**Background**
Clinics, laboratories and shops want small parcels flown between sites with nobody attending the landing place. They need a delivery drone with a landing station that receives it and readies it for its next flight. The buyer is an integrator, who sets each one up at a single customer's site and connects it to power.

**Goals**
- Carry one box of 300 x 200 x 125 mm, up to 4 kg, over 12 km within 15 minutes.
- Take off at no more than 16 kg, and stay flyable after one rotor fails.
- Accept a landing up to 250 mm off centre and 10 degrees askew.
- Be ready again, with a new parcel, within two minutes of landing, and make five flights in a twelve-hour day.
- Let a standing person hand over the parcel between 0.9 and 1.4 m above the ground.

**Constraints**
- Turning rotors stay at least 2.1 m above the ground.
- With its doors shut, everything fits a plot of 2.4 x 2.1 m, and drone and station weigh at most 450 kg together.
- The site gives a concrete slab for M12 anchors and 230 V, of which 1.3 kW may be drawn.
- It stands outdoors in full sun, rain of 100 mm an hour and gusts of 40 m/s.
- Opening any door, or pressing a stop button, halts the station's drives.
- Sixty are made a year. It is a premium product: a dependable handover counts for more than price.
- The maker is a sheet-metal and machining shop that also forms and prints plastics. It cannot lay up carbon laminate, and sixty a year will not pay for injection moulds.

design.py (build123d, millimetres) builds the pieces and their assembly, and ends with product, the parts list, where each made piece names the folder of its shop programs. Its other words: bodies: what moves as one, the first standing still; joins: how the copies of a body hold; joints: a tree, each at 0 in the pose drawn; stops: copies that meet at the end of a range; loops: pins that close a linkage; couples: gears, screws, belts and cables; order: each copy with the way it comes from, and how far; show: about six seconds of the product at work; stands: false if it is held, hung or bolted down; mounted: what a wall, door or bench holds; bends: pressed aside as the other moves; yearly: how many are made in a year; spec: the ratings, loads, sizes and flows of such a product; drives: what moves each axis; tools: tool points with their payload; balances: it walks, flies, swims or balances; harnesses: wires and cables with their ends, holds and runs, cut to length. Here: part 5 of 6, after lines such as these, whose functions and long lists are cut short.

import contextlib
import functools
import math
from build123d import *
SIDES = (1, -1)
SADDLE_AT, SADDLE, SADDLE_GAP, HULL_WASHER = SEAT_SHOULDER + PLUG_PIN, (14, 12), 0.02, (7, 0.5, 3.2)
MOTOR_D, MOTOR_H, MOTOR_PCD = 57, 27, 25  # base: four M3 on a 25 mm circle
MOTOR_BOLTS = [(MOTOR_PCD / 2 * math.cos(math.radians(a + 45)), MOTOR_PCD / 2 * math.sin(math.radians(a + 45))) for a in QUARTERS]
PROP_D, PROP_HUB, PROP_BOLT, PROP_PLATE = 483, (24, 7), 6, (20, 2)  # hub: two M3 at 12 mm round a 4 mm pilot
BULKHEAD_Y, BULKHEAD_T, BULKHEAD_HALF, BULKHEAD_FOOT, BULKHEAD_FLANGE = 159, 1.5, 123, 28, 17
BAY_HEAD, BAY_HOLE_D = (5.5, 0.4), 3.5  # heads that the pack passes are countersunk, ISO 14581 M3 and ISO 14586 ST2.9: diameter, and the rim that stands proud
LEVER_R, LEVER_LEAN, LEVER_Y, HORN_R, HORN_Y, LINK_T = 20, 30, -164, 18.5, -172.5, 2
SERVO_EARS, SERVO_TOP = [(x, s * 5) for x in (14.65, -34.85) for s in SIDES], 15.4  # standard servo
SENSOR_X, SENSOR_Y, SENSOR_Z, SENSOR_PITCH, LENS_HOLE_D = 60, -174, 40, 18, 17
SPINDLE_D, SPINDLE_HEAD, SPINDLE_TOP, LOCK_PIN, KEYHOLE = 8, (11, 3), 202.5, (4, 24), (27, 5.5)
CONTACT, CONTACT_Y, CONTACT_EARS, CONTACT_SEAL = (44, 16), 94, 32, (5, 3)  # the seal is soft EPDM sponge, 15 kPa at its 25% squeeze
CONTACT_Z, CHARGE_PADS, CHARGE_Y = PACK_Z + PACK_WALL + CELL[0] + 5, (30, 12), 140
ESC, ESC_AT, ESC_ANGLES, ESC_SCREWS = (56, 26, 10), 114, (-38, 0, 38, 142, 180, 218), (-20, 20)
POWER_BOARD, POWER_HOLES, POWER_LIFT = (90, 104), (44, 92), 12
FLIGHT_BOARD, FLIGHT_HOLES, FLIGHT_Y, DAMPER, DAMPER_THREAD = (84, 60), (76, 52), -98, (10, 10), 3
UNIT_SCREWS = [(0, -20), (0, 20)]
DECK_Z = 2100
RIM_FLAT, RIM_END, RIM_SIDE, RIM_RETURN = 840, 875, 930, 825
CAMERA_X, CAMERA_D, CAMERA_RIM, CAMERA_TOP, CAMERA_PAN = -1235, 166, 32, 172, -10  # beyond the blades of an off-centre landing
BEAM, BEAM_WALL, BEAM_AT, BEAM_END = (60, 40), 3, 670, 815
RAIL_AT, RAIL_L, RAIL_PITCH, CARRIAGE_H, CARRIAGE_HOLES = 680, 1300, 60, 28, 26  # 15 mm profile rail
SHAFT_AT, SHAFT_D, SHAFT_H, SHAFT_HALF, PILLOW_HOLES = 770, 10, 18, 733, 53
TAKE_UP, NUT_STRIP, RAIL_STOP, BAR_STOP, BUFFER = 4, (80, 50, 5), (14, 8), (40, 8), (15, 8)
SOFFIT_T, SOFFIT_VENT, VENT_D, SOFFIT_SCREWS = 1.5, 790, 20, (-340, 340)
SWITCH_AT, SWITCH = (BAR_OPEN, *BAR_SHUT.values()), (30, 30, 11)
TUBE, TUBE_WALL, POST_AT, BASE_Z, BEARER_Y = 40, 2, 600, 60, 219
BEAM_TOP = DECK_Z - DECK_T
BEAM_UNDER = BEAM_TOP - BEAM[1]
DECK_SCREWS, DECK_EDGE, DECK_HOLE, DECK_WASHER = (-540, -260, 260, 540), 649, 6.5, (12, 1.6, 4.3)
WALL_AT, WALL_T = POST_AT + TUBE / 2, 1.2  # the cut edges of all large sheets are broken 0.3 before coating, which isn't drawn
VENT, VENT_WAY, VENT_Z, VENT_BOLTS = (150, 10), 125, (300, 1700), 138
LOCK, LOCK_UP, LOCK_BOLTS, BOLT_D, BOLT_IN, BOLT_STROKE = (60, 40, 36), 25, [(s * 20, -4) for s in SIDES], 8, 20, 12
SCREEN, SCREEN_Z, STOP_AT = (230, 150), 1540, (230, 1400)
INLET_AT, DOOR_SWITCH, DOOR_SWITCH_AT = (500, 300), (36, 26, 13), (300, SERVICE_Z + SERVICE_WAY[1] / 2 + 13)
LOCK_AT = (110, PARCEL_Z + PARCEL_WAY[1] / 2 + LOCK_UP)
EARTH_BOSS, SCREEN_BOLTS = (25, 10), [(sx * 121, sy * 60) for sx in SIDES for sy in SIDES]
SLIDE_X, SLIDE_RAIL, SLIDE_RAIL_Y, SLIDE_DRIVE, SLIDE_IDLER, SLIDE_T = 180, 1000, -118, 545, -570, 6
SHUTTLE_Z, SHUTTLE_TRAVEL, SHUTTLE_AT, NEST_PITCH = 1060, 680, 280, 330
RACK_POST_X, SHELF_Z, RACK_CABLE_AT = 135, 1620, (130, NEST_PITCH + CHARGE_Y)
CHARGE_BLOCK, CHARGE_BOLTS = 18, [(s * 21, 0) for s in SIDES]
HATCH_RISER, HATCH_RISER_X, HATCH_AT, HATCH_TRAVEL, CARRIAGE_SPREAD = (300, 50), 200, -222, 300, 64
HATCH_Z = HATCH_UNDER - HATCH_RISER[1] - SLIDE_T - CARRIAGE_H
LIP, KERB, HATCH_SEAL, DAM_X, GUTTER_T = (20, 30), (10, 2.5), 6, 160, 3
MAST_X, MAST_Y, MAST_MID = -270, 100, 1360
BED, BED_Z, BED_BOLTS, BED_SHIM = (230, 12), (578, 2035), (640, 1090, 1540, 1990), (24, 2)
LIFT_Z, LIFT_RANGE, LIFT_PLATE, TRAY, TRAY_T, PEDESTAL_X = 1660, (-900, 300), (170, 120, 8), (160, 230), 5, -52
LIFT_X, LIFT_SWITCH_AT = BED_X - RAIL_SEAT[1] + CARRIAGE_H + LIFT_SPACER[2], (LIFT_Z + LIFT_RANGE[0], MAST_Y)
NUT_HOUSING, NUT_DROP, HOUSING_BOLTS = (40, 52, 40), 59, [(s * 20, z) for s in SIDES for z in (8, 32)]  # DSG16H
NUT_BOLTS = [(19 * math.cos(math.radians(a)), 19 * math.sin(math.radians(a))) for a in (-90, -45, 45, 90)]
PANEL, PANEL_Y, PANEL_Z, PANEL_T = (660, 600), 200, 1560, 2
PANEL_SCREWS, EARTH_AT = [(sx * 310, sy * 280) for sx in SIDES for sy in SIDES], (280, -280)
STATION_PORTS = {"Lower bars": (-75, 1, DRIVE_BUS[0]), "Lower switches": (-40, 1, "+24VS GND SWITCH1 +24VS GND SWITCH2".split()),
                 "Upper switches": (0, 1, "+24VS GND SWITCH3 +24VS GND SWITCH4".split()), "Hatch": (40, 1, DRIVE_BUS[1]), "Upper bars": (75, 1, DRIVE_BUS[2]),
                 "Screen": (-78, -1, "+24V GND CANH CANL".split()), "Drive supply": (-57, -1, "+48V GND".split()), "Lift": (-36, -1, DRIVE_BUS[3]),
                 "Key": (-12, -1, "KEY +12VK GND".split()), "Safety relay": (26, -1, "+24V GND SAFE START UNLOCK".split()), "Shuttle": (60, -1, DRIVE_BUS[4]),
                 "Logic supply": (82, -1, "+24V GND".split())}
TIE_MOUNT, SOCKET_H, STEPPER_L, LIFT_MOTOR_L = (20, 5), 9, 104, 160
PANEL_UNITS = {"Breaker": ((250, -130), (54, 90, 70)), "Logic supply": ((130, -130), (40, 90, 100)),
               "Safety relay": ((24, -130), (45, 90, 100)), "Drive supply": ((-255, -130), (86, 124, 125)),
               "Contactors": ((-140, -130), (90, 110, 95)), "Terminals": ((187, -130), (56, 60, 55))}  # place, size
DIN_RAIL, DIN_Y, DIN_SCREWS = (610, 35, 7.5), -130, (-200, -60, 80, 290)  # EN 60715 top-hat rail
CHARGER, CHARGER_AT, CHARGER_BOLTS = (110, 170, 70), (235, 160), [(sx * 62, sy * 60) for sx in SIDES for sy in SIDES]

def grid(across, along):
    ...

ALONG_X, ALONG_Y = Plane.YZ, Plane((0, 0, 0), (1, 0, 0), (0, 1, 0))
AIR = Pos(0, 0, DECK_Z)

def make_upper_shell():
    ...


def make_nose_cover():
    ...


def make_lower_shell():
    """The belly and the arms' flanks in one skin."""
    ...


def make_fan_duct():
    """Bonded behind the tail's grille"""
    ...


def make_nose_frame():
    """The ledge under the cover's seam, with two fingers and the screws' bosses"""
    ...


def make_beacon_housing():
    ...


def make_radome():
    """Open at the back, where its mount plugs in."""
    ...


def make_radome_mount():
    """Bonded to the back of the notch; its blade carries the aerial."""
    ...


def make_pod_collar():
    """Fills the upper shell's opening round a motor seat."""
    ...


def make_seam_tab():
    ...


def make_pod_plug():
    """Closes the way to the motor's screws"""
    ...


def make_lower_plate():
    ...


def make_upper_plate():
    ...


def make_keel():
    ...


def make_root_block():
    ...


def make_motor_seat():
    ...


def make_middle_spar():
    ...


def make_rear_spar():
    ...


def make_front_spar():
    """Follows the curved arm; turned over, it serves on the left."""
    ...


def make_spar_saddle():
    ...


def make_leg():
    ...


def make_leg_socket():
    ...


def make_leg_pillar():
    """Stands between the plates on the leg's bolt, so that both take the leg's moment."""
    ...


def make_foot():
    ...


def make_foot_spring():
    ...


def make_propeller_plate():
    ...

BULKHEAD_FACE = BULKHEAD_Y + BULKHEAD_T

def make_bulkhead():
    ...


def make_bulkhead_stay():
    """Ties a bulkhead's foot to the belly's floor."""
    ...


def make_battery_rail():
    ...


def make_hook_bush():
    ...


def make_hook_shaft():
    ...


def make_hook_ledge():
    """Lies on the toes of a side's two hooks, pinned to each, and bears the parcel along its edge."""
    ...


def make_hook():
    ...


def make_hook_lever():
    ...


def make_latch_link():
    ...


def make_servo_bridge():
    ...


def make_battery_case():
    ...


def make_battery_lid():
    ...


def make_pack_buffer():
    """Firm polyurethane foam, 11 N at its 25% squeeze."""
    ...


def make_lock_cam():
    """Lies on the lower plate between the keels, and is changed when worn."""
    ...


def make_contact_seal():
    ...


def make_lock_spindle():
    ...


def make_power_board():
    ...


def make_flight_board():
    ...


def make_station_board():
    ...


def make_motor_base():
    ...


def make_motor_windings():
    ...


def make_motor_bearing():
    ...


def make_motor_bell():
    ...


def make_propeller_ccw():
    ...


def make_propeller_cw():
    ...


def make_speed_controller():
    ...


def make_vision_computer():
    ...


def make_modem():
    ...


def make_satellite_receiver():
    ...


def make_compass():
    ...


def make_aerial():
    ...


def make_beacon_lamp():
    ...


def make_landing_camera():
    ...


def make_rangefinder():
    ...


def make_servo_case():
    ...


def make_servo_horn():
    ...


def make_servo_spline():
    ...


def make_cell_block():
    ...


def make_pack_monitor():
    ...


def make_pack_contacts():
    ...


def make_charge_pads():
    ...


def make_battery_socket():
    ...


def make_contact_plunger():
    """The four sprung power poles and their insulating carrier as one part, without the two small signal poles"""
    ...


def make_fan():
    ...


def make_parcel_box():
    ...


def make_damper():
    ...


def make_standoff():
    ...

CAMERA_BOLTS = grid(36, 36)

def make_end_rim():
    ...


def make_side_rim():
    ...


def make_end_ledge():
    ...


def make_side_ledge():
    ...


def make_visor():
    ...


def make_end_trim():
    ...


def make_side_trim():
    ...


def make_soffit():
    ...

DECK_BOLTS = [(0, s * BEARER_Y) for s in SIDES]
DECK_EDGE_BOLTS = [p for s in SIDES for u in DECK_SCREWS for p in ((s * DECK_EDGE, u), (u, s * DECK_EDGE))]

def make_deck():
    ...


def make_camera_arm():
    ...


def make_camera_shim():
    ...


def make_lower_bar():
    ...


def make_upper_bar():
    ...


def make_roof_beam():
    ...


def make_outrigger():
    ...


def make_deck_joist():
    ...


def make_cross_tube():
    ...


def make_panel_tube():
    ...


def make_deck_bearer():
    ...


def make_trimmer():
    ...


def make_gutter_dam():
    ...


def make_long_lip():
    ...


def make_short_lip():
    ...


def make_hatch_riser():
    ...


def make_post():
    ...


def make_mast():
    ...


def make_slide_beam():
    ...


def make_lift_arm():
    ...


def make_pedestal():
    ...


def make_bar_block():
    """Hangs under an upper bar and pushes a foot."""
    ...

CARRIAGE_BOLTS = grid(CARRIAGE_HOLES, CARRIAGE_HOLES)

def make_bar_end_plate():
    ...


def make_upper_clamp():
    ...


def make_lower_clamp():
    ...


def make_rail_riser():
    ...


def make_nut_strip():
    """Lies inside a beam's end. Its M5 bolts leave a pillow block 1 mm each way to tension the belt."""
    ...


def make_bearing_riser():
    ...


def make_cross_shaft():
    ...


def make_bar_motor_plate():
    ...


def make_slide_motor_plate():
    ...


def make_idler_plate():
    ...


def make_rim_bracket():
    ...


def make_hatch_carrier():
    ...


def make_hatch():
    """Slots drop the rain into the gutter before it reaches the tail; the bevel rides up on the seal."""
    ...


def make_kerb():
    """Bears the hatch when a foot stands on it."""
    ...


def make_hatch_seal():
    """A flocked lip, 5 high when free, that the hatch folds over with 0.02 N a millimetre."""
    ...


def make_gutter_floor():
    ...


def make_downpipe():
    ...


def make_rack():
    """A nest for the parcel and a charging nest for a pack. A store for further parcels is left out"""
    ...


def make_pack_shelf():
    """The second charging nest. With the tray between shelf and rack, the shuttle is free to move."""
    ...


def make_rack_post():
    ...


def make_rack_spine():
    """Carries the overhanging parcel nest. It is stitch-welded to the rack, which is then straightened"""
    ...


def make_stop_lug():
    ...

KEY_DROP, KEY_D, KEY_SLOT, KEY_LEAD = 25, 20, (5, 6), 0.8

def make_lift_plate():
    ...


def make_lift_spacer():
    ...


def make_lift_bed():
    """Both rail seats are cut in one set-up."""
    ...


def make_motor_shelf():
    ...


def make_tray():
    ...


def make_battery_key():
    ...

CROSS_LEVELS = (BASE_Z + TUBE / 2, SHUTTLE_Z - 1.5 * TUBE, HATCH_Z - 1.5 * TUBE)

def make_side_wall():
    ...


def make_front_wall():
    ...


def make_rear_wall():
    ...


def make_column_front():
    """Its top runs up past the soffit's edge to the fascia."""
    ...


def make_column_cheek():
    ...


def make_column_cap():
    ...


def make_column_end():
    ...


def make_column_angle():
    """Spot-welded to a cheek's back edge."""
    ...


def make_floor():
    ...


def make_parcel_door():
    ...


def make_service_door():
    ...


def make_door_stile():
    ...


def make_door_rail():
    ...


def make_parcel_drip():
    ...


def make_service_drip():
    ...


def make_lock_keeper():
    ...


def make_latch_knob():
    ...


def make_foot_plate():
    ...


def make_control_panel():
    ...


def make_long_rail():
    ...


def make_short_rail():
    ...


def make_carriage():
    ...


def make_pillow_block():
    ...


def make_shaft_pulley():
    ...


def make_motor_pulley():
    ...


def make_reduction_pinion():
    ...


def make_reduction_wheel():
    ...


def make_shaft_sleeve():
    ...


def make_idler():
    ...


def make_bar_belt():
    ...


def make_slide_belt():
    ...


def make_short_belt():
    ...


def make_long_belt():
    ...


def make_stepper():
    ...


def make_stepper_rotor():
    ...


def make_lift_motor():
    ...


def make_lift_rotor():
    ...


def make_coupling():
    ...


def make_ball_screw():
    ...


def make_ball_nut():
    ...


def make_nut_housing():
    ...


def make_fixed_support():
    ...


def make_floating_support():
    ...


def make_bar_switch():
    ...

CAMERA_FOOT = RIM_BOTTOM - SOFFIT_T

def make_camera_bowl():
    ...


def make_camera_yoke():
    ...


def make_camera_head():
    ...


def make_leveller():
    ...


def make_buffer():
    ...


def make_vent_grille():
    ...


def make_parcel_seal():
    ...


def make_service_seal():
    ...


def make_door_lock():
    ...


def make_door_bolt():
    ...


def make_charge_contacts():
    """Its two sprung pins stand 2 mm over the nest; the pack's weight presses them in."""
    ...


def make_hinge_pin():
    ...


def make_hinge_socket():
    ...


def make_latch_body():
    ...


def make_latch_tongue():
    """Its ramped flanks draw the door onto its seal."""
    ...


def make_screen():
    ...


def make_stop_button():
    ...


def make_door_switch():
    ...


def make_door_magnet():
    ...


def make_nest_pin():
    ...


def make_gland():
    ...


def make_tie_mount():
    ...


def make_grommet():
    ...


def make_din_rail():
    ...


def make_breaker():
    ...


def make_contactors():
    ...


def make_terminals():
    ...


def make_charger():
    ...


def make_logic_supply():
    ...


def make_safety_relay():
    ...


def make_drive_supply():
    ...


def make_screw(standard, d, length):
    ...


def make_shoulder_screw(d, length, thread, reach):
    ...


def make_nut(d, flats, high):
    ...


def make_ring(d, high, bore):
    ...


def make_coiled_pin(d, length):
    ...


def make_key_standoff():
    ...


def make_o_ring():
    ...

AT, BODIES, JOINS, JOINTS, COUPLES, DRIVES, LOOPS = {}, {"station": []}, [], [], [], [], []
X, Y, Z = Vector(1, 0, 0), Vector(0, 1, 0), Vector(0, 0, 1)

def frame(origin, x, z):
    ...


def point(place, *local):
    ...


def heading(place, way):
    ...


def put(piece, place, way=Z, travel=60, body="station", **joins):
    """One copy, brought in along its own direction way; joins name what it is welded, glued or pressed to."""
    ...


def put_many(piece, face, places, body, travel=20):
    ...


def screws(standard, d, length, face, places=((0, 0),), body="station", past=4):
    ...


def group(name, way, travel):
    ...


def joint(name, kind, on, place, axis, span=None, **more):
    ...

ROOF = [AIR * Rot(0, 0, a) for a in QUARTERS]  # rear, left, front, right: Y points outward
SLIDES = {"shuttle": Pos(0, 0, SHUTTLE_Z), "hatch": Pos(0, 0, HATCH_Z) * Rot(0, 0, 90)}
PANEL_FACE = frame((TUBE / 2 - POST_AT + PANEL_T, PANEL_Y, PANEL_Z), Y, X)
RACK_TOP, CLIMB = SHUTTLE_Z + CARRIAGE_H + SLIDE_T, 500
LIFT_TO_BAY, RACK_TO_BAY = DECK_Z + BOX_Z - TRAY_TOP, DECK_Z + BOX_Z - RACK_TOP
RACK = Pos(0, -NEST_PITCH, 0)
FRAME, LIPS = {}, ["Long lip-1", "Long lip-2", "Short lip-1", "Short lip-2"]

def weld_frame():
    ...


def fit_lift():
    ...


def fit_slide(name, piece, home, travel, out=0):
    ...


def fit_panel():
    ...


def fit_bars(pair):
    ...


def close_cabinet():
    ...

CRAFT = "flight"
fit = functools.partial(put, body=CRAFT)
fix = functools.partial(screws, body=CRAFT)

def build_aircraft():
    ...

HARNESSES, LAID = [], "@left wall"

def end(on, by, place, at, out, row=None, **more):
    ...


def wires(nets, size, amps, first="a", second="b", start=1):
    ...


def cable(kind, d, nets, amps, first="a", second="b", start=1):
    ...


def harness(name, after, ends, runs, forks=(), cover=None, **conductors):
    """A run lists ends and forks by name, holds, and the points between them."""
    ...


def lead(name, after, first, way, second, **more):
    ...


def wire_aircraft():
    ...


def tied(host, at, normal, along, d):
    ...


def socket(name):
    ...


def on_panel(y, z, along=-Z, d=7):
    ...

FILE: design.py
def wire_station():
    def column(name):
        return PANEL_Y + STATION_PORTS[name][0]

    def over_rail(name, d=7):
        return [on_panel(column(name), low, d=d), (PANEL_FACE.position.X + 16, column(name), PANEL_Z + DIN_Y), on_panel(column(name), low - 165, d=d)]

    def terminals(unit, side, across=0, pitch=7.5):
        (x, y), size = PANEL_UNITS[unit]
        return end(f"{unit}-1", "ferrule", PANEL_FACE, (x + across, y + side * size[1] / 2, 45), Y * side, X, pitch=pitch)

    def drive(name, motor, way, amps=2.5):
        piece, n = motor.rsplit("-", 1)
        depth = STEPPER_L if piece == "Stepper" else LIFT_MOTOR_L
        lead(name, LAID, socket(name), way, end(motor, "M12 power 4", AT[piece][int(n) - 1], (0, 0, -depth - SOCKET_H), -Z),
             cables=[cable("4x0.75 screened cable", 6.9, STATION_PORTS[name][2], amps)])

    def switch_lead(switch, side):
        return end(switch[0], "lead", switch[1], (side * SWITCH[0] / 2, 0, SWITCH[2] / 2), X * side)

    def reference(name, side, way, motor):
        lead(f"{name.title()} switch", LAID, switch_lead(FRAME[name + " switch"], side), way, motor, cables=[cable("3x0.14 cable", 3.2, ("+24VR", "GND", "HOME"), 0.03)])

    inner, rail_z, top, low = TUBE / 2 - POST_AT, HATCH_Z - 1.5 * TUBE, PANEL_Z + 275, PANEL_Z - 20
    rail, mast, beams, mast_back = FRAME["hatch"][0], FRAME["masts"][0], FRAME["beams"], MAST_X - TUBE / 2
    drive("Lower bars", "Stepper-3", [on_panel(column("Lower bars"), top, Z), (-565, 90, 1940), *(tied(rail, (-POST_AT, y, rail_z + TUBE / 2), Z, -Y, 7) for y in (-40, -200)),
                                      (-600, -280, 2015), (-650, -330, 2032)])
    drive("Hatch", "Stepper-2", [on_panel(column("Hatch"), top, Z), (-555, 300, 1905), (-545, 440, 1925), (-545, 485, 1980)])
    drive("Upper bars", "Stepper-4", [on_panel(column("Upper bars"), top, Z), (-568, 330, 1895), tied(rail, (inner, 500, rail_z - 8), X, Y, 7), (-400, 570, 2000),
                                      tied(beams[0], (-350, BEAM_AT, BEAM_UNDER), -Z, Y, 7)])
    drive("Lift", "Lift motor-1", [*over_rail("Lift"), (-430, 130, 1290), *(tied(mast, (mast_back, MAST_Y, z), -X, -Z, 7) for z in (1150, 780, 380)),
                                   (mast_back - 12, 75, 315), (-255, 30, 275)], 4)
    on_tube = lambda x: tied(FRAME["shuttle"][0], (x, -inner, SHUTTLE_Z - 68), -Y, X, 7)
    drive("Shuttle", "Stepper-1", [*over_rail("Shuttle"), (-520, 290, 1300), (-510, 500, 1060), on_tube(-380), on_tube(0), (244, 570, 975), on_tube(380), (480, 560, 1035)])
    for k, (name, side) in enumerate((("Lower switches", 2), ("Upper switches", 1))):
        way = [on_panel(column(name), top, Z, 6)]
        way += [(-560, 100, 1905), *(tied(rail, (inner, y, rail_z), X, -Y, 6) for y in (-60, -400))] if k == 0 else [(-565, 290, 1950), (-590, 380, 2022)]
        fork = tied(beams[side], point(ROOF[side], 390, BEAM_AT, BEAM_UNDER - DECK_Z), -Z, Vector(heading(ROOF[side], Y)), 6)
        eyes = {key: switch_lead(switch, -s) for key, s, switch in zip("bc", SIDES, FRAME[name.lower()])}
        nets = STATION_PORTS[name][2]
        harness(name, LAID, {"a": socket(name), **eyes}, [["a", *way, "fork"], ["fork", "b"], ["fork", "c"]], {"fork": fork},
                cables=[cable("3x0.14 cable", 3.2, nets[:3], 0.03), cable("3x0.14 cable", 3.2, nets[3:], 0.03, second="c", start=4)])

    for k, (name, stations) in enumerate((("shuttle", (360,)), ("hatch", (-420, -160, 100, 360)))):
        base = SLIDES[name]
        way = [tied(FRAME[name + " beam"], point(base, SLIDE_X + TUBE / 2, y, -TUBE / 2), Vector(heading(base, X)), Vector(heading(base, Y)), 3.2) for y in stations]
        reference(name, 1, way, end(f"Stepper-{k + 1}", "M8 3", base, (SLIDE_X + 150, SLIDE_DRIVE - 28.5, SHAFT_H), -Y))
    reference("lift", -1, [(-230, -122, 700), (-255, -130, 650), tied(FRAME["masts"][1], (MAST_X, -MAST_Y - TUBE / 2, 580), -Y, -Z, 3.2)],
              end("Lift motor-1", "M8 3", AT["Lift motor"][0], (0, -30, 20 - LIFT_MOTOR_L), -Y))

    arm = frame((LIFT_X + 42, TUBE / 2, LIFT_Z), Z, Y)  # the key's cable hangs in a U between mast and lift arm
    riding = [{"tie": put("Tie mount", place, travel=15, body="lift", glue=host), "at": point(place, 0, 0, TIE_MOUNT[1] + 2.3), "along": [0, 0, 1]}
              for place, host in ((arm, "Lift arm-1"), (frame((PEDESTAL_X, TUBE / 2, LIFT_Z + 150), Z, Y), "Pedestal-1"))]
    lead("Key", LAID, socket("Key"),
         [*over_rail("Key", 4.6), (-500, 185, 1325), (-340, 140, 1370), tied(mast, (MAST_X - 8, MAST_Y + TUBE / 2, 1300), Y, -Z, 4.6),
          (-275, 142, 1130), (-215, 170, 1060), (-155, 120, 1130), (-150, 40, 1500), *riding],
         end("Servo case-1", "lead", AT["Servo case"][0], (0, 0, -26.7), -Z), cables=[cable("3x0.34 robot cable", 4.6, STATION_PORTS["Key"][2], 1.5)])

    # The charging cables hang in a U between the right wall's head and the rack's post.
    def on_post(normal, z, along, d):
        place = frame(Vector(RACK_POST_X, 0, z) + normal * TUBE / 2, along, normal)
        return {"tie": put("Tie mount", place, travel=15, body="shuttle", glue="Rack post-1"), "at": point(place, 0, 0, TIE_MOUNT[1] + d / 2), "along": list(along)}

    charger = lambda side, across: end("Charger-1", "ferrule", PANEL_FACE, (CHARGER_AT[0] + across, CHARGER_AT[1] + side * CHARGER[1] / 2, 45), Y * side, X, pitch=7.5)
    nests = {key: end(f"Charge contacts-{k + 1}", "lead", AT["Charge contacts"][k], (CHARGE_PADS[0] / 2, 0, 4 - CHARGE_BLOCK), X) for k, key in enumerate("bc")}
    harness("Charging", LAID, {"a": charger(1, 0), **nests},
            [["a", (-480, 500, 1900), *(tied(FRAME["heads"][0], (x, -inner, rail_z), -Y, X, 12) for x in (-280, 50, 380)), (545, 545, rail_z),
              *(tied(FRAME["hatch"][1], (-inner, y, rail_z), -X, -Y, 12) for y in (440, 150)), (565, 30, rail_z + 60),
              tied(FRAME["hatch"][1], (-inner, -10, rail_z), -X, -Z, 12),
              (560, -10, 1450), (370, -5, 1240), (190, 0, 1380), on_post(X, 1480, Z, 12), "fork"],
             ["fork", (150, 30, 1590), *(on_post(Y, z, -Z, 6.1) for z in (1490, 1250)), point(RACK, *RACK_CABLE_AT, RACK_TOP + 25), "b"], ["fork", (150, 90, 1600), "c"]],
            {"fork": on_post(X, 1530, Z, 12)},
            cables=[cable("2x1 robot cable", 6.1, (f"+50V{k + 1}", "GND"), 6, second=key, start=2 * k + 1) for k, key in enumerate("bc")])

    built = "@control panel"
    for name, unit, across, size, amps in (("Drive supply", "Contactors", 20, "1.5 mm2", 7), ("Logic supply", "Logic supply", 0, "0.75 mm2", 2.5),
                                           ("Safety relay", "Safety relay", 0, "0.5 mm2", 0.8)):
        lead(name, built, socket(name), [], terminals(unit, 1, across), wires=wires(STATION_PORTS[name][2], size, amps))
    lead("Contactor feed", built, terminals("Drive supply", 1), [], terminals("Contactors", 1, -25), wires=wires(("+48VS", "GND"), "1.5 mm2", 7))
    lead("Contactor coils", built, terminals("Safety relay", -1), [], terminals("Contactors", -1), cover="ties",
         wires=wires(("COIL1", "COIL2", "GND", "MIRROR1", "MIRROR2"), "0.5 mm2", 0.3))
    mains, row = ("L", "N", "PE"), PANEL_Z - 265
    lead("Charger mains", built, terminals("Terminals", 1), [], charger(-1, -40), wires=wires(mains, "1.5 mm2", 3))
    forks = {key: on_panel(PANEL_Y + y, row, -Y, 9) for key, y in (("f1", 215), ("f2", 155))}
    earth = end(FRAME["earth"], "ring M4", PANEL_FACE, (*EARTH_AT, 0), -X, Z)
    harness("Mains", LAID, {"a": terminals("Terminals", -1, 16, 5), "b": terminals("Breaker", -1), "e": earth}, [["a", "f1"], ["f1", "b"], ["f1", "e"]], {"f1": {**forks["f1"], "along": [0, 1, 0]}},
            wires=wires(mains, "1.5 mm2", 6) + [["PE", "a.4", "e.1", "1.5 mm2 green-yellow"]])
    harness("Supplies", LAID, {"a": terminals("Terminals", -1, -11, 5), "b": terminals("Logic supply", -1, -8), "d": terminals("Drive supply", -1)},
            [["a", "f2"], ["f2", "b"], ["f2", *(on_panel(PANEL_Y + y, row, -Y, 7) for y in (0, -180)), "d"]], {"f2": forks["f2"]},
            wires=wires(mains, "1.5 mm2", 0.5) + wires(mains, "1.5 mm2", 2.4, second="d", start=4))
    x, z, post = -INLET_AT[0], INLET_AT[1], FRAME["posts"][1]
    lead("Mains cable", "@rear wall", {"by": "open", "at": [x, WALL_AT + 90, z], "out": [0, -1, 0]},
         [{"by": "Gland-1", "at": [x, WALL_AT + 15, z], "along": [0, -1, 0]}, (x - 10, WALL_AT - 55, z + 30), *(tied(post, (6 - POST_AT, -inner, h), -Y, Z, 8.6) for h in (520, 830)),
          (-570, 568, CROSS_LEVELS[1]), tied(post, (6 - POST_AT, -inner, 1140), -Y, Z, 8.6), tied(post, (inner, POST_AT - 6, 1480), X, Z, 8.6), (-550, 520, 1600)], terminals("Breaker", 1), cables=[cable("3x1.5 rubber mains cable", 8.6, mains, 6)])


def wire_column():
    back, wall = -RIM_END + 40, lambda x, d: tied("Front wall-1", (x, -WALL_AT, PANEL_Z), Y, X, d)
    forks = {"f1": on_panel(PANEL_Y - 230, PANEL_Z, -Y, 13), "f2": wall(-470, 14), "f3": wall(-330, 14)}
    (x, y), size = PANEL_UNITS["Safety relay"]
    soffit = DECK_Z + CAMERA_FOOT
    ends = {"a": socket("Screen"), "b": end("Screen-1", "pluggable 3.81 4", Pos(), (-60, back, SCREEN_Z + 30), Y, X),
            "c": end("Safety relay-1", "ferrule", PANEL_FACE, (x - size[0] / 2, y + 16, 80), -X, Y, pitch=5),
            "g": end("Door lock-1", "M12 8", Pos(), (LOCK_AT[0], WALL_T + LOCK[2] - RIM_END, LOCK_AT[1]), Y),
            "d": end("Stop button-1", "ferrule", Pos(), (STOP_AT[0], back + 5, STOP_AT[1]), Y, X, pitch=5),
            "e": end("Screen-1", "RJ45", Pos(), (0, back, SCREEN_Z), Y, X, fitted_in_place=True), "f": end("Camera bowl-1", "lead", Pos(), (CAMERA_X, 0, soffit), -Z)}
    harness("Column", "@column", ends,
            [["a", "f1"], ["c", (-490, 140, 1520), "f1"], ["f1", tied("Side wall-1", (-WALL_AT, -380, PANEL_Z), X, -Y, 13), "f2"], ["f2", "f3"],
             ["f3", "b"], ["f3", "e"], ["f3", (100, -680, 1440), "d"], ["f3", (0, -660, 1400), "g"],
             ["f", (CAMERA_X + 45, 0, soffit - 50), *({"tie": "Camera arm-1", "at": [out, 0, soffit - 8], "along": [1, 0, 0]} for out in (CAMERA_X + 155, -RIM_SIDE)), (-SOFFIT_VENT - 40, 0, soffit - 45),
              (-SOFFIT_VENT, 0, soffit), (-720, -30, soffit + 90), (-580, -90, soffit + 90), (-545, -160, soffit),
              tied(FRAME["panel"][0], (TUBE / 2 - POST_AT, -200, PANEL_Z + PANEL_SCREWS[0][1]), X, -Z, 5.5), tied("Side wall-1", (-WALL_AT, -450, 1650), X, -Y, 5.5), "f2"]], forks,
            cables=[cable("4x0.75 screened cable", 6.9, STATION_PORTS["Screen"][2], 1.4), cable("4x0.5 cable", 5.7, ("STOP1", "STOP2", "STOP3", "STOP4"), 0.05, "c", "d"),
                    cable("6x0.25 cable", 5.6, ("LOCK1", "LOCK2", "LOCK3", "LOCK4", "+24VL", "GND"), 0.3, "c", "g", 5),
                    cable("Cat6", 5.5, (), 0.3, "e", "f")])


def wire_door_switch(rear):
    (x, y), size = PANEL_UNITS["Safety relay"]
    lead("Door switch", "@rear wall", end("Door switch-1", "lead", AT["Door switch"][0], (DOOR_SWITCH[0] / 2, 0, -7), X),
         [tied(rear, (-430, WALL_AT, z), -Y, -Z, 4.3) for z in (1800, 1560)], end("Safety relay-1", "ferrule", PANEL_FACE, (x, y + 20, size[2]), Z, X, pitch=5),
         cables=[cable("4x0.25 cable", 4.3, ("DOOR1", "DOOR2", "DOOR3", "DOOR4"), 0.05)])


def wire_bonds(walls):
    bond = functools.partial(lead, wires=[["PE", "a.1", "b.1", "2.5 mm2 flex green-yellow"]])
    for k, name in enumerate(("rear wall", "left wall", "front wall", "right wall")):
        bond(f"Earth of {name}", "@" + name, FRAME["bonds"][k], [], walls[k])
    bond("Earth of column", "@column", FRAME["column"][0], [], FRAME["column"][1])
    for name, after in (("service door", "@rear wall"), ("parcel door", "@column")):
        fixed, swinging, edge = FRAME[name]
        bond(f"Earth of {name}", after, fixed, [point(edge, -10, -120, -30)], swinging)


weld_frame()
fit_lift()
fit_slide("shuttle", "Rack", SHUTTLE_AT, SHUTTLE_TRAVEL, NEST_PITCH)
put("Parcel box", Pos(0, -NEST_PITCH, RACK_TOP), body="parcel")
put("Hatch seal", Pos(0, 0, BEAM_UNDER + LIP[1]), glue=LIPS)
fit_slide("hatch", "Hatch carrier", HATCH_AT, HATCH_TRAVEL)
fit_panel()
put("Deck", Pos(0, 0, BEAM_TOP))
screws("ISO10642", 4, 10, AIR, DECK_BOLTS)
put_many("Deck washer", AIR, DECK_EDGE_BOLTS, "station")
screws("ISO7380", 4, 8, AIR * Pos(0, 0, DECK_WASHER[1]), DECK_EDGE_BOLTS)
fit_bars("lower")
fit_bars("upper")
wire_station()
close_cabinet()
joint(CRAFT, "slide", "station", AIR, Z, (0, CLIMB + 300), loose=True)
# The parcel has no guide of its own: rack, tray and hooks carry it in turn
joint("parcel", "slide", "shuttle", AT["Parcel box"][0], Z, (0, RACK_TO_BAY + CLIMB), loose=True,
      after={"lift": LIFT_RANGE[0], "shuttle": -NEST_PITCH, "hatch": HATCH_TRAVEL, CRAFT: CLIMB + 300})
with group("aircraft", Z, 300):
    build_aircraft()

wire_aircraft()

SILVER, GREY, FRAME_GREY = "#c4c9d1 paint", "#c3c7ce paint", "#3a3d42 paint"
AL, AL_SHEET, AL_PROFILE, STEEL, ACETAL = "aluminium 6061-T6", "aluminium 5052-H32", "aluminium 6063-T6", "mild steel S235", "acetal (POM)"
MADE = [
    ("ASA", SILVER, ["Upper shell", "Lower shell", "Nose cover"]),
    ("PA12", SILVER, ["Pod collar"]),
    ("PA12", "#e6e2c6 plastic", ["Radome"]),
    ("PA12", "#33343c plastic", ["Radome mount", "Beacon housing", "Nose frame", "Spar saddle", "Servo bridge", "Battery case", "Battery lid",
                                 "Seam tab", "Bulkhead stay", "Upper clamp", "Lower clamp", "Battery key", "Latch knob", "Fan duct", "Foot"]),
    ("aluminium 7075-T6", "black anodised", ["Lower plate", "Upper plate", "Lock cam"]),
    (AL, "black anodised", ["Root block", "Motor seat", "Front spar", "Middle spar", "Rear spar", "Leg", "Leg socket", "Leg pillar", "Keel", "Propeller plate"]),
    (AL, "aluminium", ["Hook", "Hook lever", "Hook shaft", "Latch link", "Lock spindle", "Bar end plate", "Bearing riser", "Shaft sleeve", "Rack",
                       "Pack shelf", "Rack post", "Rack spine", "Lift bed", "Lift spacer", "Motor shelf", "Lock keeper", "Hook ledge",
                       "Lift plate", "Lift arm", "Pedestal", "Tray", "Camera shim", "Rail riser"]),
    (AL, "#3c3c42 paint", ["Hatch", "Hatch riser", "Hatch carrier"]),
    (AL_SHEET, "aluminium", ["Bulkhead"]),
    (AL_SHEET, "#3c3c42 paint", ["Deck"]),
    (AL_SHEET, GREY, ["End rim", "Side rim", "Soffit"]),
    (AL_SHEET, "#eef0f2 paint", ["Visor"]),
    (AL_PROFILE, "#d6d6d2 paint", ["End trim"]),
    (AL_SHEET, "#d6d6d2 paint", ["Side trim"]),
    (AL_PROFILE, GREY, ["End ledge", "Side ledge"]),
    (AL_PROFILE, "aluminium", ["Lower bar", "Upper bar"]),
    (ACETAL, "white plastic", ["Bar block", "Battery rail", "Hook bush"]),
    ("rubber CR", "black rubber", ["Foot spring"]),
    ("foam", "black foam", ["Pack buffer", "Contact seal"]),
    ("FR4", "green", ["Power board", "Flight board", "Station board"]),
    ("stainless steel 304", "stainless steel", ["Cross shaft", "Downpipe"]),
    ("galvanised steel DX51D", "zinc steel", ["Control panel"]),
    (STEEL, FRAME_GREY, ["Roof beam", "Outrigger", "Rim bracket", "Bar motor plate", "Deck joist", "Cross tube", "Panel tube", "Trimmer", "Post", "Foot plate",
                         "Mast", "Stop lug", "Slide beam", "Slide motor plate", "Idler plate", "Nut strip", "Deck bearer", "Gutter floor",
                         "Gutter dam", "Long lip", "Short lip", "Kerb"]),
    (STEEL, GREY, ["Column angle", "Door stile", "Door rail", "Parcel drip", "Service drip", "Camera arm"]),
    ("steel DC01", GREY, ["Side wall", "Front wall", "Rear wall", "Floor", "Column front", "Column cheek", "Column cap", "Column end", "Parcel door", "Service door"]),
]
PITCH = {2.9: -1.1, 3: 0.5, 4: 0.7, 5: 0.8, 6: 1, 16: 2, 22: 1.5}  # negative: the screw cuts its own thread


def thread(d, low, high, places=((0, 0),), plane=Plane.XY, male=False):
    return [{"male": male, "d": d, "pitch": PITCH[d], "from": point(plane.location, *p, low), "to": point(plane.location, *p, high)} for p in places]


def bought(name, material, finish, grams, threads=None, **more):
    return {"bought": name, "material": material, "finish": finish, "grams": grams, **({"threads": threads} if threads else {}), **more}


MOTOR = "brushless outrunner motor 5010, 170 KV, 44.4 V 800 W, shaft 6"
SERVO = "serial bus servo, standard size 60 g, metal gears, angle feedback, 12 V, 2 N m, 1.5 A stalled"
CELLS = "lithium-ion cell pack 12S3P 21700, 12 milliohm cells, 44.4 V 15 Ah, with protection, balancer, precharge, 100 A fuse and thermistor"
RAIL = "profile rail and carriage 15, standard, 11.4 kN"
STEPPER = "closed-loop NEMA 23 stepper motor with multi-turn absolute encoder and CAN driver, IP65, 48 V 2 N m"
LIFT_SERVO = "servo motor 60 mm, 48 V 400 W, with CAN driver, absolute encoder and power-off brake"
BALL_SCREW = "ball screw and nut 16 x 10 with nut housing DSG16H and bearing units BK12 and BF12"
SOCKET = "sprung battery contact block, 4 power poles of 60 V 60 A and 5 N each, 2 signal poles, 3 mm stroke"
GUARD_LOCK = "solenoid bolt lock 24 V 7 W, locked by its spring, with two monitoring contacts"
DOME = "pan and tilt dome camera with a geared stepper motor built into each axis, PoE 12 W, IP66"
HINGE, LATCH = "weld-on lift-off hinge 12 x 60", "weld-in quarter-turn latch with detent, square key 7"
UNIT_THREADS = thread(3, 0, 6, UNIT_SCREWS)
SENSOR_THREADS = thread(3, -BULKHEAD_FACE - SENSOR_Y - 7, -BULKHEAD_FACE - SENSOR_Y, [(s * SENSOR_PITCH / 2, 0) for s in SIDES], ALONG_Y)
BOUGHT = {
    "Motor base": bought(MOTOR, "aluminium 7075", "black anodised", 30, thread(3, 0, 5, MOTOR_BOLTS)),
    "Motor windings": bought(MOTOR, "copper on silicon steel", "copper", 80),
    "Motor bearing": bought(MOTOR, "bearing steel", "ground steel", 3),
    "Motor bell": bought(MOTOR, "aluminium and steel", "#24252b paint", 78, thread(3, 21, MOTOR_H, [(s * PROP_BOLT, 0) for s in SIDES])),
    "Propeller CCW": bought("carbon propeller 19 x 5.7, anticlockwise", "carbon fibre", "#38393e plastic", 36),
    "Propeller CW": bought("carbon propeller 19 x 5.7, clockwise", "carbon fibre", "#38393e plastic", 36),
    "Speed controller": bought("brushless speed controller 12S 40 A, cased", "aluminium", "black anodised", 34, thread(3, 0, 6, [(x, 0) for x in ESC_SCREWS])),
    "Vision computer": bought("vision computer module 12 V 10 W, cased", "aluminium", "black anodised", 170, UNIT_THREADS),
    "Modem": bought("LTE modem 5 V 3 W, cased", "aluminium", "grey anodised", 55, UNIT_THREADS),
    "Satellite receiver": bought("RTK satellite receiver with patch aerial, 5 V", "ABS", "black plastic", 32),
    "Compass": bought("compass module I2C, 5 V", "FR4", "green plastic", 3),
    "Aerial": bought("LTE flexible aerial 80 x 24", "FR4", "black plastic", 3),
    "Beacon lamp": {"bought": "LED 5", "finish": "#b9b6ff plastic"},
    "Landing camera": bought("sealed USB camera module 5 V", "aluminium", "black anodised", 35, SENSOR_THREADS),
    "Rangefinder": bought("laser rangefinder module 5 V", "ABS", "black plastic", 20, SENSOR_THREADS),
    "Servo case": bought(SERVO, "pa6, glass-filled", "black plastic", 58),
    "Servo horn": bought(SERVO, "aluminium", "red anodised", 5, thread(3, SERVO_TOP - 3.5, SERVO_TOP, [(0, s * HORN_R) for s in SIDES])),
    "Servo spline": bought(SERVO, "brass", "brass", 2, thread(3, SERVO_TOP - 6, SERVO_TOP)),
    "Cell block": bought(CELLS, "lithium-ion cells", "#3f7fb8 plastic", 1290),
    "Pack monitor": bought(CELLS, "FR4", "green plastic", 60),
    "Pack contacts": bought(CELLS, "copper", "gold", 15),
    "Charge pads": bought(CELLS, "copper", "gold", 4),
    "Battery socket": bought(SOCKET, "PBT-GF30", "yellow plastic", 14, thread(3, 0, 6, [(s * CONTACT_EARS, 0) for s in SIDES])),
    "Contact plunger": bought(SOCKET, "brass", "gold", 14),
    "Fan": bought("fan 40 x 40 x 10, 12 V 1.8 W, IP55", "PBT-GF30", "black plastic", 16),
    "Status lamp": {"bought": "LED 5", "finish": "#f0b060 plastic"},
    "Parcel box": bought("corrugated parcel box 300 x 200 x 125", "card", "#b48c5a paint", 250, prop=True),
    "Damper": bought("vibration mount 10 x 10, M3 female both ends", "steel and rubber", "black rubber", 2, thread(3, 0, DAMPER_THREAD) + thread(3, DAMPER[1] - DAMPER_THREAD, DAMPER[1])),
    "Standoff": bought("hexagon standoff M3 x 12", "aluminium", "red anodised", 1, thread(3, 0, POWER_LIFT)),
    "Key standoff": bought("hexagon standoff M3 x 25, male", "brass", "nickel", 5, thread(3, KEY_DROP - 8, KEY_DROP) + thread(3, 0, -4.5, male=True)),
    "Link screw": bought("shoulder screw 4 x 2.5, M3", "stainless steel", "stainless steel", 1, thread(3, 0, -3.5, male=True)),
    "Idler bolt": bought("shoulder screw 8 x 30, M6", "steel", "black steel", 18, thread(6, 0, -8, male=True)),
    "Countersunk screw M3x6": bought("countersunk screw ISO 14581 M3 x 6", "stainless steel", "stainless steel", 0.4, thread(3, -BULKHEAD_T, BAY_HEAD[1] - 6, male=True)),
    "Countersunk tapping screw 2.9x9.5": bought("countersunk tapping screw ISO 14586 ST2.9 x 9.5", "stainless steel", "stainless steel", 0.4,
                                                thread(2.9, -BULKHEAD_T, BAY_HEAD[1] - 9.5, male=True)),
    "Hook pin": bought("spiral roll pin ISO 8750 2 x 12", "stainless steel", "stainless steel", 0.2),
    "Lock pin": bought("spiral roll pin ISO 8750 4 x 24", "stainless steel", "stainless steel", 1.5),
    "Lock nut M3": {"bought": "ISO10511 M3"},
    "Lock nut M4": {"bought": "ISO10511 M4"},
    "Washer": {"bought": "ISO7089 M5"},
    "Hull washer": {"bought": "ISO7089 M3"},
    "Deck washer": bought("heavy washer DIN 7349 M4, 12 x 1.6", "stainless steel", "stainless steel", 1.2),
    "Weld nut": bought("hexagon weld nut DIN 929 M5", STEEL, FRAME_GREY, 2, thread(5, 0, 4)),
    "Earth boss": bought("weld-on earth boss 25 x 10, M4", STEEL, "zinc steel", 37, thread(4, 0, EARTH_BOSS[1])),
    "Nest pin": bought("conical locating pin 12 x 25, M4 stud", "stainless steel", "stainless steel", 13, thread(4, 0, -SLIDE_T, male=True)),
    "Rail stop": bought("end stop 14 x 8, steel bush in a polyurethane sleeve", "steel", "black rubber", 6),
    "Bar stop": bought("end stop 40 x 8, steel bush in a polyurethane sleeve", "steel", "black rubber", 17),
    "Buffer": bought("rubber buffer 15 x 8, M4 stud", "steel and rubber", "black rubber", 4, thread(4, 0, -6, male=True)),
    "Bed shim": bought("peelable laminated shim 24 x 6.6 x 2", "stainless steel", "stainless steel", 6),
    "Hatch seal": bought("self-adhesive lip seal 6 x 5, flocked EPDM, 1.2 m", "rubber EPDM", "black rubber", 12),
    "Parcel seal": bought("self-adhesive soft EPDM sponge strip 8 x 4, 1.25 m", "foam", "black foam", 6),
    "Service seal": bought("self-adhesive soft EPDM sponge strip 8 x 4, 3.05 m", "foam", "black foam", 14),
    "Pod plug": bought("blanking grommet for a 32 mm hole, 2 mm panel", "rubber", "grey rubber", 3),

    "O-ring": {"bought": "ORING 7.7x1.5"},
    "Long rail": bought(RAIL, "stainless steel", "blackened steel", 1885),
    "Short rail": bought(RAIL, "stainless steel", "ground steel", 1450),
    "Carriage": bought(RAIL, "stainless steel", "ground steel", 180, thread(4, CARRIAGE_H - 6, CARRIAGE_H, CARRIAGE_BOLTS)),
    "Pillow block": bought("pillow block ball bearing unit KP000, bore 10", "zinc", "zinc", 70),
    "Shaft pulley": bought("timing pulley HTD 5M, 16 teeth, 15 mm belt, bore 10", AL, "aluminium", 24, thread(4, 5, 10, [(0, 14)], ALONG_X)),
    "Motor pulley": bought("timing pulley HTD 5M, 16 teeth, 15 mm belt, bore 8, hub 20", AL, "aluminium", 26, thread(4, 4, 10, [(0, 14)], ALONG_X)),
    "Reduction pinion": bought("timing pulley HTD 3M, 16 teeth, 9 mm belt, bore 8", AL, "aluminium", 10, thread(4, 4, 10, [(0, 11)], ALONG_X)),
    "Reduction wheel": bought("timing pulley HTD 3M, 48 teeth, 9 mm belt, bore 10", AL, "aluminium", 62, thread(4, 5, 10, [(0, 11)], ALONG_X) + thread(4, 5, 10, [(0, -11)], ALONG_Y)),
    "Idler": bought("idler pulley on ball bearings, 15 mm belt, bore 8", AL, "aluminium", 32),
    "Bar belt": bought("timing belt HTD 5M, 15 wide, open, 3160 long", "rubber", "black rubber", 190, flexible=True),
    "Slide belt": bought("timing belt HTD 5M, 15 wide, open, 2310 long", "rubber", "black rubber", 140, flexible=True),
    "Short belt": bought("timing belt HTD 3M, 9 wide, endless, 234 long", "rubber", "black rubber", 5, flexible=True),
    "Long belt": bought("timing belt HTD 3M, 9 wide, endless, 294 long", "rubber", "black rubber", 7, flexible=True),
    "Stepper": bought(STEPPER, "steel", "black paint", 950),
    "Stepper rotor": bought(STEPPER, "steel", "bright steel", 350),
    "Lift motor": bought(LIFT_SERVO, "aluminium", "black paint", 1700),
    "Lift rotor": bought(LIFT_SERVO, "steel", "bright steel", 340),
    "Coupling": bought("clamp coupling 32 x 38, bores 14 and 10", AL, "aluminium", 70),
    "Ball screw": bought(BALL_SCREW, "bearing steel", "bright steel", 2000),
    "Ball nut": bought(BALL_SCREW, "bearing steel", "grey steel", 241),
    "Nut housing": bought(BALL_SCREW, "aluminium", "aluminium", 150,
                          thread(5, 0, 13, NUT_BOLTS) + thread(5, NUT_HOUSING[0] / 2 - 12, NUT_HOUSING[0] / 2, HOUSING_BOLTS, ALONG_X)),
    "Fixed support": bought(BALL_SCREW, "steel", "black steel", 330),
    "Floating support": bought(BALL_SCREW, "steel", "black steel", 220),
    "Bar switch": bought("reflective photoelectric switch 24 V, NPN", "ABS", "orange plastic", 20),
    "Camera bowl": bought(DOME, "aluminium", "#e4e6e8 paint", 1300, thread(5, CAMERA_FOOT, CAMERA_FOOT + 12, CAMERA_BOLTS)),
    "Camera yoke": bought(DOME, "PC", "#202024 plastic", 350),
    "Camera head": bought(DOME, "PC", "#202024 plastic", 550),
    "Leveller": bought("bolt-down levelling foot M16 x 60, base 80 with anchor lug", "steel", "zinc steel", 520, thread(16, 30, 90, male=True)),
    "Vent grille": bought("louvred filter grille 150 x 150, IP54, cut-out 125", "ASA", "#c3c7ce plastic", 130, thread(4, 0, 8, grid(VENT_BOLTS, VENT_BOLTS))),
    "Door lock": bought(GUARD_LOCK, "zinc", "red paint", 260, thread(4, -9, 0, LOCK_BOLTS)),
    "Door bolt": bought(GUARD_LOCK, "stainless steel", "stainless steel", 18),
    "DIN rail": bought("top-hat rail EN 60715 35 x 7.5, 610 long", "steel", "zinc steel", 210),
    "Contactors": bought("safety contactor assembly for DIN rail, two in series, 60 V DC 20 A, mirror contacts, coils 24 V", "PA6", "grey plastic", 620),
    "Terminals": bought("distribution terminal block for DIN rail, L, N and PE, 230 V 24 A", "PA6", "grey plastic", 110),
    "Charger": bought("two-channel lithium-ion charger 230 V to 50.4 V, 2 x 6 A, 660 W", "aluminium", "black anodised", 1400),
    "Charge contacts": bought("sprung charging contact block, 2 poles, 60 V 10 A, with lead", "PBT-GF30", "yellow plastic", 14),
    "Hinge pin": bought(HINGE, STEEL, GREY, 35),
    "Hinge socket": bought(HINGE, STEEL, GREY, 32),
    "Latch body": bought(LATCH, STEEL, GREY, 18),
    "Latch tongue": bought(LATCH, "stainless steel", "stainless steel", 23, thread(4, -2, 6)),
    "Screen": bought("panel computer with 10 inch touch screen, gasketed bezel, LTE and PoE port, 24 V 32 W", "aluminium", "black plastic", 1300, thread(3, 0, 6, SCREEN_BOLTS)),
    "Stop button": bought("emergency stop button 22 mm, two break contacts", "PA6", "red plastic", 60, thread(22, 0, -14, male=True)),
    "Door switch": bought("reed safety sensor 36 x 26 x 13, 24 V, two contacts", "PBT-GF30", "yellow plastic", 25),
    "Door magnet": bought("coded actuator 36 x 26 x 13 for a reed safety sensor", "PBT-GF30", "yellow plastic", 20),
    "Stop button nut": bought("panel nut M22 x 1.5", "PA6", "black plastic", 4, thread(22, 0, 6)),
    "Gland": {"bought": "GLAND M16"},
    "Gland nut": bought("lock nut M16 x 1.5", "PA6", "black plastic", 2, [{**thread(16, 0, 5)[0], "pitch": 1.5}]),
    "Tie mount": bought("self-adhesive cable tie mount 20 x 20", "PA6", "white plastic", 1),
    "Grommet": bought("rubber grommet for a 20 mm hole, 20 x 15, 1.5 mm panel", "rubber", "black rubber", 2),
    "Breaker": bought("residual current breaker with surge protector and earth terminal, for DIN rail, 230 V 10 A", "PC", "white plastic", 320),
    "Logic supply": bought("DIN rail power supply 230 V to 24 V 100 W", "aluminium", "aluminium", 420),
    "Safety relay": bought("safety relay for DIN rail, 24 V, three two-channel inputs, guard lock output, monitored start", "PC", "yellow plastic", 260),
    "Drive supply": bought("DIN rail power supply 230 V to 48 V 480 W", "aluminium", "aluminium", 1300),
}

ROTORS = [f"rotor {k + 1}" for k in range(6)]


def copies(piece, shape):
    return [place * shape for place in AT[piece]]


if __name__ == "__main__":
    assembly = Compound(children=[
        *copies("Upper shell", make_upper_shell()),  # Upper shell
        *copies("Lower shell", make_lower_shell()),  # Lower shell
        *copies("Nose cover", make_nose_cover()),  # Nose cover
        *copies("Pod collar", make_pod_collar()),  # Pod collar
        *copies("Radome", make_radome()),  # Radome
        *copies("Radome mount", make_radome_mount()),  # Radome mount
        *copies("Beacon housing", make_beacon_housing()),  # Beacon housing
        *copies("Nose frame", make_nose_frame()),  # Nose frame
        *copies("Spar saddle", make_spar_saddle()),  # Spar saddle
        *copies("Servo bridge", make_servo_bridge()),  # Servo bridge
        *copies("Battery case", make_battery_case()),  # Battery case
        *copies("Battery lid", make_battery_lid()),  # Battery lid
        *copies("Seam tab", make_seam_tab()),  # Seam tab
        *copies("Bulkhead stay", make_bulkhead_stay()),  # Bulkhead stay
        *copies("Upper clamp", make_upper_clamp()),  # Upper clamp
        *copies("Lower clamp", make_lower_clamp()),  # Lower clamp
        *copies("Battery key", make_battery_key()),  # Battery key
        *copies("Latch knob", make_latch_knob()),  # Latch knob
        *copies("Lower plate", make_lower_plate()),  # Lower plate
        *copies("Upper plate", make_upper_plate()),  # Upper plate
        *copies("Root block", make_root_block()),  # Root block
        *copies("Motor seat", make_motor_seat()),  # Motor seat
        *copies("Front spar", make_front_spar()),  # Front spar
        *copies("Middle spar", make_middle_spar()),  # Middle spar
        *copies("Rear spar", make_rear_spar()),  # Rear spar
        *copies("Leg", make_leg()),  # Leg
        *copies("Leg socket", make_leg_socket()),  # Leg socket
        *copies("Propeller plate", make_propeller_plate()),  # Propeller plate
        *copies("Hook", make_hook()),  # Hook
        *copies("Hook lever", make_hook_lever()),  # Hook lever
        *copies("Hook shaft", make_hook_shaft()),  # Hook shaft
        *copies("Latch link", make_latch_link()),  # Latch link
        *copies("Lock spindle", make_lock_spindle()),  # Lock spindle
        *copies("Bar end plate", make_bar_end_plate()),  # Bar end plate
        *copies("Bearing riser", make_bearing_riser()),  # Bearing riser
        *copies("Shaft sleeve", make_shaft_sleeve()),  # Shaft sleeve
        *copies("Rack", make_rack()),  # Rack
        *copies("Lift plate", make_lift_plate()),  # Lift plate
        *copies("Lift arm", make_lift_arm()),  # Lift arm
        *copies("Pedestal", make_pedestal()),  # Pedestal
        *copies("Tray", make_tray()),  # Tray
        *copies("Camera arm", make_camera_arm()),  # Camera arm
        *copies("Camera shim", make_camera_shim()),  # Camera shim
        *copies("Rail riser", make_rail_riser()),  # Rail riser
        *copies("Hatch", make_hatch()),  # Hatch
        *copies("Hatch riser", make_hatch_riser()),  # Hatch riser
        *copies("Hatch carrier", make_hatch_carrier()),  # Hatch carrier
        *copies("Bulkhead", make_bulkhead()),  # Bulkhead
        *copies("Deck", make_deck()),  # Deck
        *copies("Soffit", make_soffit()),  # Soffit
        *copies("End trim", make_end_trim()),  # End trim
        *copies("Side trim", make_side_trim()),  # Side trim
        *copies("Lower bar", make_lower_bar()),  # Lower bar
        *copies("Upper bar", make_upper_bar()),  # Upper bar
        *copies("Bar block", make_bar_block()),  # Bar block
        *copies("Battery rail", make_battery_rail()),  # Battery rail
        *copies("Hook bush", make_hook_bush()),  # Hook bush
        *copies("Foot", make_foot()),  # Foot
        *copies("Hatch seal", make_hatch_seal()),  # Hatch seal
        *copies("Contact seal", make_contact_seal()),  # Contact seal
        *copies("Power board", make_power_board()),  # Power board
        *copies("Flight board", make_flight_board()),  # Flight board
        *copies("Station board", make_station_board()),  # Station board
        *copies("Cross shaft", make_cross_shaft()),  # Cross shaft
        *copies("Downpipe", make_downpipe()),  # Downpipe
        *copies("Control panel", make_control_panel()),  # Control panel
        *copies("Roof beam", make_roof_beam()),  # Roof beam
        *copies("Outrigger", make_outrigger()),  # Outrigger
        *copies("Rim bracket", make_rim_bracket()),  # Rim bracket
        *copies("Bar motor plate", make_bar_motor_plate()),  # Bar motor plate
        *copies("Deck joist", make_deck_joist()),  # Deck joist
        *copies("Cross tube", make_cross_tube()),  # Cross tube
        *copies("Panel tube", make_panel_tube()),  # Panel tube
        *copies("Trimmer", make_trimmer()),  # Trimmer
        *copies("Post", make_post()),  # Post
        *copies("Foot plate", make_foot_plate()),  # Foot plate
        *copies("Mast", make_mast()),  # Mast
        *copies("Motor shelf", make_motor_shelf()),  # Motor shelf
        *copies("Slide beam", make_slide_beam()),  # Slide beam
        *copies("Slide motor plate", make_slide_motor_plate()),  # Slide motor plate
        *copies("Idler plate", make_idler_plate()),  # Idler plate
        *copies("Nut strip", make_nut_strip()),  # Nut strip
        *copies("Deck bearer", make_deck_bearer()),  # Deck bearer
        *copies("Gutter floor", make_gutter_floor()),  # Gutter floor
        *copies("Gutter dam", make_gutter_dam()),  # Gutter dam
        *copies("Long lip", make_long_lip()),  # Long lip
        *copies("Short lip", make_short_lip()),  # Short lip
        *copies("Kerb", make_kerb()),  # Kerb
        *copies("Side wall", make_side_wall()),  # Side wall
        *copies("Front wall", make_front_wall()),  # Front wall
        *copies("Rear wall", make_rear_wall()),  # Rear wall
        *copies("Floor", make_floor()),  # Floor
        *copies("Column front", make_column_front()),  # Column front
        *copies("Column cheek", make_column_cheek()),  # Column cheek
        *copies("Column cap", make_column_cap()),  # Column cap
        *copies("Column end", make_column_end()),  # Column end
        *copies("Parcel door", make_parcel_door()),  # Parcel door
        *copies("Service door", make_service_door()),  # Service door
        *copies("Fan duct", make_fan_duct()),  # Fan duct
        *copies("Lock cam", make_lock_cam()),  # Lock cam
        *copies("Keel", make_keel()),  # Keel
        *copies("Leg pillar", make_leg_pillar()),  # Leg pillar
        *copies("Foot spring", make_foot_spring()),  # Foot spring
        *copies("Hook ledge", make_hook_ledge()),  # Hook ledge
        *copies("Pack buffer", make_pack_buffer()),  # Pack buffer
        *copies("Pack shelf", make_pack_shelf()),  # Pack shelf
        *copies("Rack post", make_rack_post()),  # Rack post
        *copies("Rack spine", make_rack_spine()),  # Rack spine
        *copies("Lift bed", make_lift_bed()),  # Lift bed
        *copies("Lift spacer", make_lift_spacer()),  # Lift spacer
        *copies("Lock keeper", make_lock_keeper()),  # Lock keeper
        *copies("End ledge", make_end_ledge()),  # End ledge
        *copies("Side ledge", make_side_ledge()),  # Side ledge
        *copies("Column angle", make_column_angle()),  # Column angle
        *copies("End rim", make_end_rim()),  # End rim
        *copies("Side rim", make_side_rim()),  # Side rim
        *copies("Visor", make_visor()),  # Visor
        *copies("Stop lug", make_stop_lug()),  # Stop lug
        *copies("Door stile", make_door_stile()),  # Door stile
        *copies("Door rail", make_door_rail()),  # Door rail
        *copies("Parcel drip", make_parcel_drip()),  # Parcel drip
        *copies("Service drip", make_service_drip()),  # Service drip
        *copies("Charge pads", make_charge_pads()),  # Charge pads
        *copies("Contact plunger", make_contact_plunger()),  # Contact plunger
        *copies("Fan", make_fan()),  # Fan
        *copies("Buffer", make_buffer()),  # Buffer
        *copies("Parcel seal", make_parcel_seal()),  # Parcel seal
        *copies("Service seal", make_service_seal()),  # Service seal
        *copies("Nut housing", make_nut_housing()),  # Nut housing
        *copies("Vent grille", make_vent_grille()),  # Vent grille
        *copies("Door lock", make_door_lock()),  # Door lock
        *copies("Door bolt", make_door_bolt()),  # Door bolt
        *copies("DIN rail", make_din_rail()),  # DIN rail
        *copies("Contactors", make_contactors()),  # Contactors
        *copies("Terminals", make_terminals()),  # Terminals
        *copies("Charger", make_charger()),  # Charger
        *copies("Charge contacts", make_charge_contacts()),  # Charge contacts
        *copies("Status lamp", make_beacon_lamp()),  # Status lamp
        *copies("Bar stop", make_ring(*BAR_STOP, 4.3)),  # Bar stop
        *copies("Bed shim", make_ring(*BED_SHIM, 6.6)),  # Bed shim
        *copies("Motor base", make_motor_base()),  # Motor base
        *copies("Motor windings", make_motor_windings()),  # Motor windings
        *copies("Motor bearing", make_motor_bearing()),  # Motor bearing
        *copies("Motor bell", make_motor_bell()),  # Motor bell
        *copies("Propeller CCW", make_propeller_ccw()),  # Propeller CCW
        *copies("Propeller CW", make_propeller_cw()),  # Propeller CW
        *copies("Speed controller", make_speed_controller()),  # Speed controller
        *copies("Vision computer", make_vision_computer()),  # Vision computer
        *copies("Modem", make_modem()),  # Modem
        *copies("Satellite receiver", make_satellite_receiver()),  # Satellite receiver
        *copies("Compass", make_compass()),  # Compass
        *copies("Aerial", make_aerial()),  # Aerial
        *copies("Beacon lamp", make_beacon_lamp()),  # Beacon lamp
        *copies("Landing camera", make_landing_camera()),  # Landing camera
        *copies("Rangefinder", make_rangefinder()),  # Rangefinder
        *copies("Servo case", make_servo_case()),  # Servo case
        *copies("Servo horn", make_servo_horn()),  # Servo horn
        *copies("Servo spline", make_servo_spline()),  # Servo spline
        *copies("Cell block", make_cell_block()),  # Cell block
        *copies("Pack monitor", make_pack_monitor()),  # Pack monitor
        *copies("Pack contacts", make_pack_contacts()),  # Pack contacts
        *copies("Battery socket", make_battery_socket()),  # Battery socket
        *copies("Parcel box", make_parcel_box()),  # Parcel box
        *copies("Damper", make_damper()),  # Damper
        *copies("Standoff", make_standoff()),  # Standoff
        *copies("Key standoff", make_key_standoff()),  # Key standoff
        *copies("Link screw", make_shoulder_screw(4, 2.5, 3, 3.5)),  # Link screw
        *copies("Idler bolt", make_shoulder_screw(8, 30, 6, 8)),  # Idler bolt
        *copies("Hook pin", make_coiled_pin(2, 12)),  # Hook pin
        *copies("Lock pin", make_coiled_pin(*LOCK_PIN)),  # Lock pin
        *copies("Lock nut M3", make_nut(3, 5.5, 4)),  # Lock nut M3
        *copies("Lock nut M4", make_nut(4, 7, 5)),  # Lock nut M4
        *copies("Washer", make_ring(10, 1, 5.3)),  # Washer
        *copies("Hull washer", make_ring(*HULL_WASHER)),  # Hull washer
        *copies("Deck washer", make_ring(*DECK_WASHER)),  # Deck washer
        *copies("Weld nut", make_nut(5, 10, 4)),  # Weld nut
        *copies("Earth boss", make_ring(*EARTH_BOSS, 4)),  # Earth boss
        *copies("Nest pin", make_nest_pin()),  # Nest pin
        *copies("Rail stop", make_ring(*RAIL_STOP, 4.3)),  # Rail stop
        *copies("Pod plug", make_pod_plug()),  # Pod plug
        *copies("O-ring", make_o_ring()),  # O-ring
        *copies("Long rail", make_long_rail()),  # Long rail
        *copies("Short rail", make_short_rail()),  # Short rail
        *copies("Carriage", make_carriage()),  # Carriage
        *copies("Pillow block", make_pillow_block()),  # Pillow block
        *copies("Shaft pulley", make_shaft_pulley()),  # Shaft pulley
        *copies("Motor pulley", make_motor_pulley()),  # Motor pulley
        *copies("Reduction pinion", make_reduction_pinion()),  # Reduction pinion
        *copies("Reduction wheel", make_reduction_wheel()),  # Reduction wheel
        *copies("Idler", make_idler()),  # Idler
        *copies("Bar belt", make_bar_belt()),  # Bar belt
        *copies("Slide belt", make_slide_belt()),  # Slide belt
        *copies("Short belt", make_short_belt()),  # Short belt
        *copies("Long belt", make_long_belt()),  # Long belt
        *copies("Stepper", make_stepper()),  # Stepper
        *copies("Stepper rotor", make_stepper_rotor()),  # Stepper rotor
        *copies("Lift motor", make_lift_motor()),  # Lift motor
        *copies("Lift rotor", make_lift_rotor()),  # Lift rotor
        *copies("Coupling", make_coupling()),  # Coupling
        *copies("Ball screw", make_ball_screw()),  # Ball screw
        *copies("Ball nut", make_ball_nut()),  # Ball nut
        *copies("Fixed support", make_fixed_support()),  # Fixed support
        *copies("Floating support", make_floating_support()),  # Floating support
        *copies("Bar switch", make_bar_switch()),  # Bar switch
        *copies("Camera bowl", make_camera_bowl()),  # Camera bowl
        *copies("Camera yoke", make_camera_yoke()),  # Camera yoke
        *copies("Camera head", make_camera_head()),  # Camera head
        *copies("Leveller", make_leveller()),  # Leveller
        *copies("Hinge pin", make_hinge_pin()),  # Hinge pin
        *copies("Hinge socket", make_hinge_socket()),  # Hinge socket
        *copies("Latch body", make_latch_body()),  # Latch body
        *copies("Latch tongue", make_latch_tongue()),  # Latch tongue
        *copies("Screen", make_screen()),  # Screen
        *copies("Stop button", make_stop_button()),  # Stop button
        *copies("Door switch", make_door_switch()),  # Door switch
        *copies("Door magnet", make_door_magnet()),  # Door magnet
        *copies("Stop button nut", make_nut(22, 27, 6)),  # Stop button nut
        *copies("Gland", make_gland()),  # Gland
        *copies("Gland nut", make_nut(16, 22, 5)),  # Gland nut
        *copies("Tie mount", make_tie_mount()),  # Tie mount
        *copies("Grommet", make_grommet()),  # Grommet
        *copies("Breaker", make_breaker()),  # Breaker
        *copies("Logic supply", make_logic_supply()),  # Logic supply
        *copies("Safety relay", make_safety_relay()),  # Safety relay
        *copies("Drive supply", make_drive_supply()),  # Drive supply
        *copies("Cap screw M4x8", make_screw("ISO4762", 4, 8)),  # Cap screw M4x8
        *copies("Cap screw M4x16", make_screw("ISO4762", 4, 16)),  # Cap screw M4x16
        *copies("Cap screw M5x16", make_screw("ISO4762", 5, 16)),  # Cap screw M5x16
        *copies("Cap screw M5x12", make_screw("ISO4762", 5, 12)),  # Cap screw M5x12
        *copies("Cap screw M3x8", make_screw("ISO4762", 3, 8)),  # Cap screw M3x8
        *copies("Cap screw M4x10", make_screw("ISO4762", 4, 10)),  # Cap screw M4x10
        *copies("Cap screw M5x20", make_screw("ISO4762", 5, 20)),  # Cap screw M5x20
        *copies("Cap screw M4x30", make_screw("ISO4762", 4, 30)),  # Cap screw M4x30
        *copies("Cap screw M4x20", make_screw("ISO4762", 4, 20)),  # Cap screw M4x20
        *copies("Set screw M4x5", make_screw("ISO4026", 4, 5)),  # Set screw M4x5
        *copies("Countersunk screw M4x10", make_screw("ISO10642", 4, 10)),  # Countersunk screw M4x10
